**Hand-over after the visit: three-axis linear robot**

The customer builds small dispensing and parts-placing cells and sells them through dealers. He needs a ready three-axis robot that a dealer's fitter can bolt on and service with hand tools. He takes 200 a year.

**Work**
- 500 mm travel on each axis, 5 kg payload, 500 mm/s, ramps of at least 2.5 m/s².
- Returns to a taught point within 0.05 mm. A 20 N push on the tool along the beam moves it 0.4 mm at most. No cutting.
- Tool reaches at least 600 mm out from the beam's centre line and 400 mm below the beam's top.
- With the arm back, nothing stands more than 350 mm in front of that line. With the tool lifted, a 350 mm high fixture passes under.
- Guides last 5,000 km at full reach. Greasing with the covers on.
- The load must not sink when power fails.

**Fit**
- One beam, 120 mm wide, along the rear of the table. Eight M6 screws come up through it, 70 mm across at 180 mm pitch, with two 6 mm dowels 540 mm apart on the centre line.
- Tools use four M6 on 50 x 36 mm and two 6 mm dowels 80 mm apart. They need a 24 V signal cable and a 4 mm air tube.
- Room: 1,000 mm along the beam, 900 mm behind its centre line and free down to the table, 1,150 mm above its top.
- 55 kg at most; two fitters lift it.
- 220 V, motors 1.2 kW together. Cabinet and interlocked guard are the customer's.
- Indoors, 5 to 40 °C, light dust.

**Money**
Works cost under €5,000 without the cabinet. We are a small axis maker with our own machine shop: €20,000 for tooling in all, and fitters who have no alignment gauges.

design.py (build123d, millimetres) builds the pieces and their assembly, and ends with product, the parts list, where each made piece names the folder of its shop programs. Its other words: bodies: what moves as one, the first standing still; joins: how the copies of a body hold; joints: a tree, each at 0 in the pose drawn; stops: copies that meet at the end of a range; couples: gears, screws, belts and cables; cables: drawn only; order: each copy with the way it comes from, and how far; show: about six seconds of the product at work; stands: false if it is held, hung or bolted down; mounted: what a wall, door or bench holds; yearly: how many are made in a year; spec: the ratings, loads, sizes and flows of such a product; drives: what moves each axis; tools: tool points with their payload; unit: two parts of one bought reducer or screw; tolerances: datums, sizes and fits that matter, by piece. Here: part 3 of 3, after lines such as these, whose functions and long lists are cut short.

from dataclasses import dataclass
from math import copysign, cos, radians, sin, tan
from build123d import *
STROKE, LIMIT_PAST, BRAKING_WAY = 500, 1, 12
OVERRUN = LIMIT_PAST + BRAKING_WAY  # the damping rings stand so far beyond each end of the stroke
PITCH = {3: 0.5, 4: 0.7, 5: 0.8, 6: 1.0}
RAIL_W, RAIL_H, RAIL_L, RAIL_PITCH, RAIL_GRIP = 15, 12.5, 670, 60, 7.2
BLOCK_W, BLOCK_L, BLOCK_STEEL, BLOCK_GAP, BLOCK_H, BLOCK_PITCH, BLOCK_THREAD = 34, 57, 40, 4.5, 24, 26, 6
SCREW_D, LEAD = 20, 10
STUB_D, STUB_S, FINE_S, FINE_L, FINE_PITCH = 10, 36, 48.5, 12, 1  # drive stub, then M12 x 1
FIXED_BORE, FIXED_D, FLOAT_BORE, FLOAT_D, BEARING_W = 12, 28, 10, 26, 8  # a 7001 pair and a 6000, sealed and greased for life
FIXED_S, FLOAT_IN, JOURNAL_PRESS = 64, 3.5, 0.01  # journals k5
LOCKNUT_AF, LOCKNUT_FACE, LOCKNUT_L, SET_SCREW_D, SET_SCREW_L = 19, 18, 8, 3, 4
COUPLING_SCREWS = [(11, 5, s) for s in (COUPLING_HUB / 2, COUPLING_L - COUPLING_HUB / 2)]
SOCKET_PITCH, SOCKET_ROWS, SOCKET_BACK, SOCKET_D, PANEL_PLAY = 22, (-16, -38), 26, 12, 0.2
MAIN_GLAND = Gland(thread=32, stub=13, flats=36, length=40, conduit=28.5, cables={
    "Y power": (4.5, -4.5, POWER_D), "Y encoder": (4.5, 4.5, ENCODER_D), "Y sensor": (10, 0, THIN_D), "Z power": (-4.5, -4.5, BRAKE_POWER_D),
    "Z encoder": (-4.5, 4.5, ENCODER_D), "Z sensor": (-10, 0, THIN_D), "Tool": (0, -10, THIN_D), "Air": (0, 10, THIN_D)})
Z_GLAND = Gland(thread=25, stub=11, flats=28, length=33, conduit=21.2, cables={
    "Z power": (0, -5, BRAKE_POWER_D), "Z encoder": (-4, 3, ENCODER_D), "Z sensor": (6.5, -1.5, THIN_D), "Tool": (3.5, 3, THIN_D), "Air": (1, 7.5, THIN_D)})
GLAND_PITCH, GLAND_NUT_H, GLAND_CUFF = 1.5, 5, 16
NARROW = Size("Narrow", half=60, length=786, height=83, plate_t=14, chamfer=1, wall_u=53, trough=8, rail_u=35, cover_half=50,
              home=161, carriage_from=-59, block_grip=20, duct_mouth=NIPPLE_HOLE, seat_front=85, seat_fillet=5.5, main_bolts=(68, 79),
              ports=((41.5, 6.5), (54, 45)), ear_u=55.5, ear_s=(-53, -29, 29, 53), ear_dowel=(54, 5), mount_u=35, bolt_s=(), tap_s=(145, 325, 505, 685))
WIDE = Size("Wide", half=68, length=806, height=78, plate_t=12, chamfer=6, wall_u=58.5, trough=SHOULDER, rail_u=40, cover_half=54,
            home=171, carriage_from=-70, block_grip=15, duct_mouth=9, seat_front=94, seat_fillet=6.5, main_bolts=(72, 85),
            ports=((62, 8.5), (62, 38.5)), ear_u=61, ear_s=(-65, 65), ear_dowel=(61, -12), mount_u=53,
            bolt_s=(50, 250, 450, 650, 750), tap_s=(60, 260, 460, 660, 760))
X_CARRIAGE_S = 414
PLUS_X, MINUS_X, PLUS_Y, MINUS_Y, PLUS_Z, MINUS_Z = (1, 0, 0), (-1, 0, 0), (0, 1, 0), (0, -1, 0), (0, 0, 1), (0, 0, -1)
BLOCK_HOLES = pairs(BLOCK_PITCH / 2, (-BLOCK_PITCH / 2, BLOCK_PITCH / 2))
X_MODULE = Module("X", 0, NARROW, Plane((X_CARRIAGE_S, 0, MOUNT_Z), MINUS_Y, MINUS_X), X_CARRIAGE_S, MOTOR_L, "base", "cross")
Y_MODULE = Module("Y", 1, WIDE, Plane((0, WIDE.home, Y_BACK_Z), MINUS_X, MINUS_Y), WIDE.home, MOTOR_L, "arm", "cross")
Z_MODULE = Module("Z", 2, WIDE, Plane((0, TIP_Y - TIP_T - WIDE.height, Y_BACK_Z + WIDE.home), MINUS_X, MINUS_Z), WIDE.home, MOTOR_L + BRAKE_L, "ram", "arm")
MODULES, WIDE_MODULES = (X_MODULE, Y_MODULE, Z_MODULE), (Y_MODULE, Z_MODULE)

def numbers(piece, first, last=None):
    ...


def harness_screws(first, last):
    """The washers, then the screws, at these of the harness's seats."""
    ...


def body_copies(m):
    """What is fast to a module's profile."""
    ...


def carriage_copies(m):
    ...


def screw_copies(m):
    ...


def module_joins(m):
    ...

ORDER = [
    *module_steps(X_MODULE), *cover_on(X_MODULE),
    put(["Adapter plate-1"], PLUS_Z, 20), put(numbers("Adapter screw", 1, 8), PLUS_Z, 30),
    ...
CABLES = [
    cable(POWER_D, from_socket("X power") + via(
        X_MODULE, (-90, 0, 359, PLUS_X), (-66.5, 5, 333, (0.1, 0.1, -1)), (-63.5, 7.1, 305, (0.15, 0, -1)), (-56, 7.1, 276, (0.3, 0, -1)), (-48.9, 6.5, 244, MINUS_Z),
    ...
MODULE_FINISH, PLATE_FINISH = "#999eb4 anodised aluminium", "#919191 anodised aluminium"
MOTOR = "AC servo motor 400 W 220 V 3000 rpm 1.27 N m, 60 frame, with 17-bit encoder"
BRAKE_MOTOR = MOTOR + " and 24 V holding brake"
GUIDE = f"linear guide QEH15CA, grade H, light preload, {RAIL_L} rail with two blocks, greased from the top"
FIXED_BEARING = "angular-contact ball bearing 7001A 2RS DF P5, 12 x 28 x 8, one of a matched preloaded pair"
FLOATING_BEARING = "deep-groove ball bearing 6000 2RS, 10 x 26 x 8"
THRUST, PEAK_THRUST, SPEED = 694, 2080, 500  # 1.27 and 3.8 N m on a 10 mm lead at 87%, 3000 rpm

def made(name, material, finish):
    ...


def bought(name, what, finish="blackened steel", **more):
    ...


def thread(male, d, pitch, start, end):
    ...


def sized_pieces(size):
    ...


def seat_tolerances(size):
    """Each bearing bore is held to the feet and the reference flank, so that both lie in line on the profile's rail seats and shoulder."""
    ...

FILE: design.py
def gland_pieces(name, gland, conduit, grams):
    size = f"M{gland.thread} x {GLAND_PITCH}"
    return (bought(f"{name} conduit gland", f"conduit gland {size} for {conduit}, with strain relief and {len(gland.cables)}-hole insert", "#8c8c8c plastic", material="PA6",
                   grams=grams, threads=[thread(True, gland.thread, GLAND_PITCH, (0, 0, 0), (0, 0, gland.stub))])
            | bought(f"{name} gland nut", f"gland nut {size}", "#8c8c8c plastic", material="PA6", grams=3,
                     threads=[thread(False, gland.thread, GLAND_PITCH, (0, 0, 0), (0, 0, GLAND_NUT_H))]))


SOCKET_THREAD = [thread(True, SOCKET_D, 1, (0, 0, 0), (0, 0, 15))]

product = {
    "name": "Three-axis cantilever ball-screw robot",
    "yearly": 200,
    "pieces": {
        **sized_pieces(NARROW), **sized_pieces(WIDE),
        **made("Bearing cap", "steel C45", "blackened steel"),
        **made("Sleeve", "brass C360", "brass"),
        "Locknut": {"folder": "locknut", "material": "steel C45", "finish": "blackened steel", "threads": [thread(False, FIXED_BORE, FINE_PITCH, (0, 0, 0), (0, 0, LOCKNUT_L))]},
        **made("Large damping ring", "TPU", "#c8761e plastic"),
        **made("Small damping ring", "TPU", "#c8761e plastic"),
        **made("Flag", "mild steel S235", "blackened steel"),
        **made("Adapter plate", "aluminium 6061-T6", PLATE_FINISH),
        **made("Bracket floor", "aluminium 6061-T6", PLATE_FINISH),
        **made("Rib", "aluminium 6061-T6", PLATE_FINISH),
        **made("Tip plate", "aluminium 6061-T6", PLATE_FINISH),
        **made("Socket plate", "mild steel S235", "zinc steel"),
        **made("Cable hanger", "mild steel S235", "zinc steel"),
        **made("Loop bracket", "mild steel S235", "zinc steel"),
        **made("Duct clip", "PA12", "black plastic"),
        **bought("Rail", GUIDE, "steel", material="steel", grams=round(1.25 * RAIL_L)),
        **bought("Guide block", GUIDE, "steel", material="steel", grams=150,
                 threads=[thread(False, 4, 0.7, (u, BLOCK_H, s), (u, BLOCK_H - BLOCK_THREAD, s)) for u, s in BLOCK_HOLES]),
        **bought("Fixed bearing inner ring", FIXED_BEARING, "steel", material="steel", grams=7),
        **bought("Fixed bearing outer ring", FIXED_BEARING, "steel", material="steel", grams=15),
        **bought("Floating bearing inner ring", FLOATING_BEARING, "steel", material="steel", grams=6),
        **bought("Floating bearing outer ring", FLOATING_BEARING, "steel", material="steel", grams=13),
        **bought("Grease nipple", "drive-in funnel grease nipple DIN 3405, 6 mm", "zinc steel", material="steel", grams=1.2),
        **bought("Contact washer", "serrated safety washer S4, 4.3 x 7 x 0.5", "zinc steel", material="spring steel", grams=0.1),
        **bought("Earth stud", "ISO4762 M4x12", "zinc steel"), **bought("Earth nut", "ISO4032 M4", "zinc steel"),
        **bought("Circlip", "circlip DIN 471 10 x 1", material="spring steel", grams=0.4, flexible=True),
        **bought("Coupling", "clamping double-disc coupling 32 x 33, bores 14 and 10, 4 N m, 0.2 offset", "aluminium", material="aluminium", grams=60,
                 threads=[thread(False, 3, 0.5, (u, -0.5, s), (u, -10, s)) for u, w, s in COUPLING_SCREWS]),
        **bought("Coupling screw", "ISO4762 M3x12"),
        **bought("Motor", MOTOR, "#999eb4 paint", material="aluminium", grams=1070), **bought("Motor shaft", MOTOR, "steel", material="steel", grams=130),
        **bought("Brake motor", BRAKE_MOTOR, "#999eb4 paint", material="aluminium", grams=1570), **bought("Brake motor shaft", BRAKE_MOTOR, "steel", material="steel", grams=130),
        **bought("Power plug", "keyed latching angled servo power plug, 6-pole 250 V 9 A", "black plastic", material="PA6", grams=6),
        **bought("Encoder plug", "keyed latching angled encoder plug, 9-pole", "black plastic", material="PA6", grams=6),
        **bought("Sensor", "slotted photo sensor EE-SX672 24 V NPN with its plug", "black plastic", material="PBT-GF30", grams=5),
        **bought("Power socket", "M12 panel socket, M-coded, 6-pole 630 V 8 A", "black plastic", material="PA6", grams=18, threads=SOCKET_THREAD),
        **bought("Encoder socket", "M12 panel socket, A-coded, 8-pole, shielded", "black plastic", material="PA6", grams=18, threads=SOCKET_THREAD),
        **bought("Sensor socket", "M12 panel socket, A-coded, 5-pole", "black plastic", material="PA6", grams=16, threads=SOCKET_THREAD),
        **bought("Tool socket", "M12 panel socket, B-coded, 5-pole", "black plastic", material="PA6", grams=16, threads=SOCKET_THREAD),
        **bought("Air inlet", "push-in bulkhead union M12 x 1 for 4 mm tube", "nickel", material="brass", grams=16, threads=SOCKET_THREAD),
        **bought("Tool coupler", "M8 snap-in cable socket, 5-pole", "black plastic", material="PA6", grams=4),
        **bought("Air coupler", "push-in union for 4 mm tube", "black plastic", material="PA6", grams=2),
        **gland_pieces("Main", MAIN_GLAND, "NW23", 40), **gland_pieces("Z", Z_GLAND, "NW17", 22),
        **bought("Socket nut", "panel nut M12 x 1", "nickel", material="brass", grams=2, threads=[thread(False, SOCKET_D, 1, (0, 0, 0), (0, 0, 3))]),
        **bought("Slot nut", "square nut DIN 562 M3", "zinc steel", material="steel", grams=0.4, threads=[thread(False, 3, 0.5, (0, 0, 0), (0, 0, 1.8))]),
        **bought("Set screw", "brass-tipped set screw M3 x 4", material="steel", grams=0.2, threads=[thread(True, SET_SCREW_D, PITCH[SET_SCREW_D], (0, 0, 0.5), (0, 0, SET_SCREW_L))]),
        **bought("Rail screw", "ISO4762 M4x14"), **bought("Nut screw", "ISO4762 M6x20"), **bought("Cap screw", "ISO4762 M4x12"),
        **bought("Seat screw", "ISO4762 M6x25"), **bought("Plate screw", "ISO4762 M4x16"), **bought("Motor screw", "ISO4762 M4x16"),
        **bought("Cover screw", "ISO7380 M4x10"), **bought("Harness screw", "ISO7380 M4x10", "zinc steel"), **bought("Sensor screw", "ISO7380 M3x8"),
        **bought("Flag screw", "ISO7380 M3x6"), **bought("Clip screw", "ISO7380 M3x8"), **bought("Adapter screw", "ISO4762 M5x20"),
        **bought("Y carriage screw", "ISO4762 M5x25"), **bought("Z carriage screw", "ISO4762 M5x16"), **bought("Tip screw", "ISO4762 M6x16"),
        **bought("Rib screw", "ISO4762 M6x20"), **bought("Bracket screw", "ISO4762 M6x20"),
        **bought("Carriage dowel", "ISO2338 5x16", "steel"), **bought("Bracket dowel", "ISO2338 6x16", "steel"),
        **bought("Plate dowel", "ISO2338 5x16", "steel"), **bought("Tip dowel", "ISO2338 5x16", "steel"),
    },
    "bodies": {
        "base": body_copies(X_MODULE),
        "cross": carriage_copies(X_MODULE) + carriage_copies(Y_MODULE) + ["Adapter plate-1"] + numbers("Adapter screw", 1, 8) + numbers("Y carriage screw", 1, 4),
        "arm": body_copies(Y_MODULE) + carriage_copies(Z_MODULE) + ["Bracket floor-1", "Tip plate-1", "Cable hanger-1", "Loop bracket-1"] + numbers("Rib", 1, 2)
        + numbers("Rib screw", 1, 8) + numbers("Tip screw", 1, 6) + numbers("Bracket screw", 1, 6) + numbers("Bracket dowel", 1, 2) + numbers("Z carriage screw", 1, 4)
        + numbers("Tip dowel", 1, 2) + numbers("Duct clip", 1, 4) + numbers("Clip screw", 1, 8) + sum(harness_screws(5, 10), [])
        + ["Main conduit gland-2", "Main gland nut-2", "Z conduit gland-1", "Z gland nut-1"],
        "ram": body_copies(Z_MODULE) + numbers("Duct clip", 5, 8) + numbers("Clip screw", 9, 16) + sum(harness_screws(11, 12), [])
        + ["Loop bracket-2", "Z conduit gland-2", "Z gland nut-2", "Tool coupler-1", "Air coupler-1"],
        **{f"{m.name} screw": screw_copies(m) for m in MODULES},
    },
    "joins": [*[join for m in MODULES for join in module_joins(m)], *[[dowel, "Bracket floor-1", "press"] for dowel in numbers("Bracket dowel", 1, 2) + numbers("Tip dowel", 1, 2)]],
    "joints": [  # the ranges run from damping ring to damping ring; the controller uses the 500 between the limit sensors
        {"name": "X", "type": "slide", "on": "base", "moves": "cross", "at": X_MODULE.point(0, NARROW.axis, X_CARRIAGE_S), "axis": PLUS_X,
         "range": [X_CARRIAGE_S - NARROW.home - STROKE - OVERRUN, X_CARRIAGE_S - NARROW.home + OVERRUN]},
        *[{"name": m.name, "type": "slide", "on": m.slide, "moves": m.body, "at": m.point(0, WIDE.axis, WIDE.home), "axis": m.way(0, 0, -1),
           "range": [-OVERRUN, STROKE + OVERRUN]} for m in WIDE_MODULES],
        *[{"name": f"{m.name} screw", "type": "hinge", "on": m.body, "moves": f"{m.name} screw", "at": m.point(0, m.size.axis, FIXED_S + BEARING_W),
           "axis": m.way(0, 0, -1)} for m in MODULES],
    ],
    "stops": [
        {"joint": "X", "at": X_CARRIAGE_S - NARROW.home + OVERRUN, "between": ["Narrow carriage-1", "Large damping ring-1"]},
        {"joint": "X", "at": X_CARRIAGE_S - NARROW.home - STROKE - OVERRUN, "between": ["Narrow ball nut-1", "Small damping ring-1"]},
        *[{"joint": m.name, "at": -OVERRUN, "between": m.sized("carriage") + m.copies("Large damping ring")} for m in WIDE_MODULES],
        *[{"joint": m.name, "at": STROKE + OVERRUN, "between": m.sized("ball nut") + m.copies("Small damping ring")} for m in WIDE_MODULES],
    ],
    "couples": [{"follows": f"{m.name} screw", "drive": m.name, "ratio": (-360 if m is X_MODULE else 360) / LEAD,
                 "between": m.sized("ball screw") + m.sized("ball nut"), "unit": True} for m in MODULES],
    # The 7001 pair bears 3250 N along its axis: more than the peak, and than the 3000 N or so that reach it when an axis coasts into a ring.
    # Moves are ramped at 3 m/s2, as usual for a cantilever; the peak is kept for stops. At full reach and load X's worst block
    # then carries 1340 N at rest and 1800 N on a ramp, and lasts about 9000 km.
    "drives": [{"joint": m.name, "by": m.motor, "rated": THRUST, "peak": PEAK_THRUST, "speed": SPEED, "brake": m is Z_MODULE} for m in MODULES],
    "tools": [{"on": "Wide rear plate-2", "at": Z_MODULE.point(0, WIDE.axis, WIDE.length), "payload_kg": 5}],
    "tolerances": seat_tolerances(NARROW) | seat_tolerances(WIDE),
    "cables": CABLES,
    "order": ORDER,
    "show": [
        {"move": {"Z": 260}, "seconds": 0.8},
        {"move": {"X": -220, "Y": 120}, "seconds": 0.8},
        {"move": {"Z": 40}, "seconds": 0.7},
        {"move": {"Z": 300}, "seconds": 0.8},
        {"move": {"X": 210, "Y": 400}, "seconds": 1.3},
        {"move": {"Z": 60}, "seconds": 0.8},
        {"move": {"X": 0, "Y": 0, "Z": 0}, "seconds": 1.2},
    ],
    "stands": False,
    # Eight M6 screws come up through the user's beam, 11 deep at most, with two dowels. The beam is no wider than X
    # and ends 110 from the motor face, clear of X's cables. Beam, screws and dowels are left out
    "mounted": ["Narrow profile-1"],
    "spec": {"grams": 43000, "volts": 220, "watts": 1200},
}
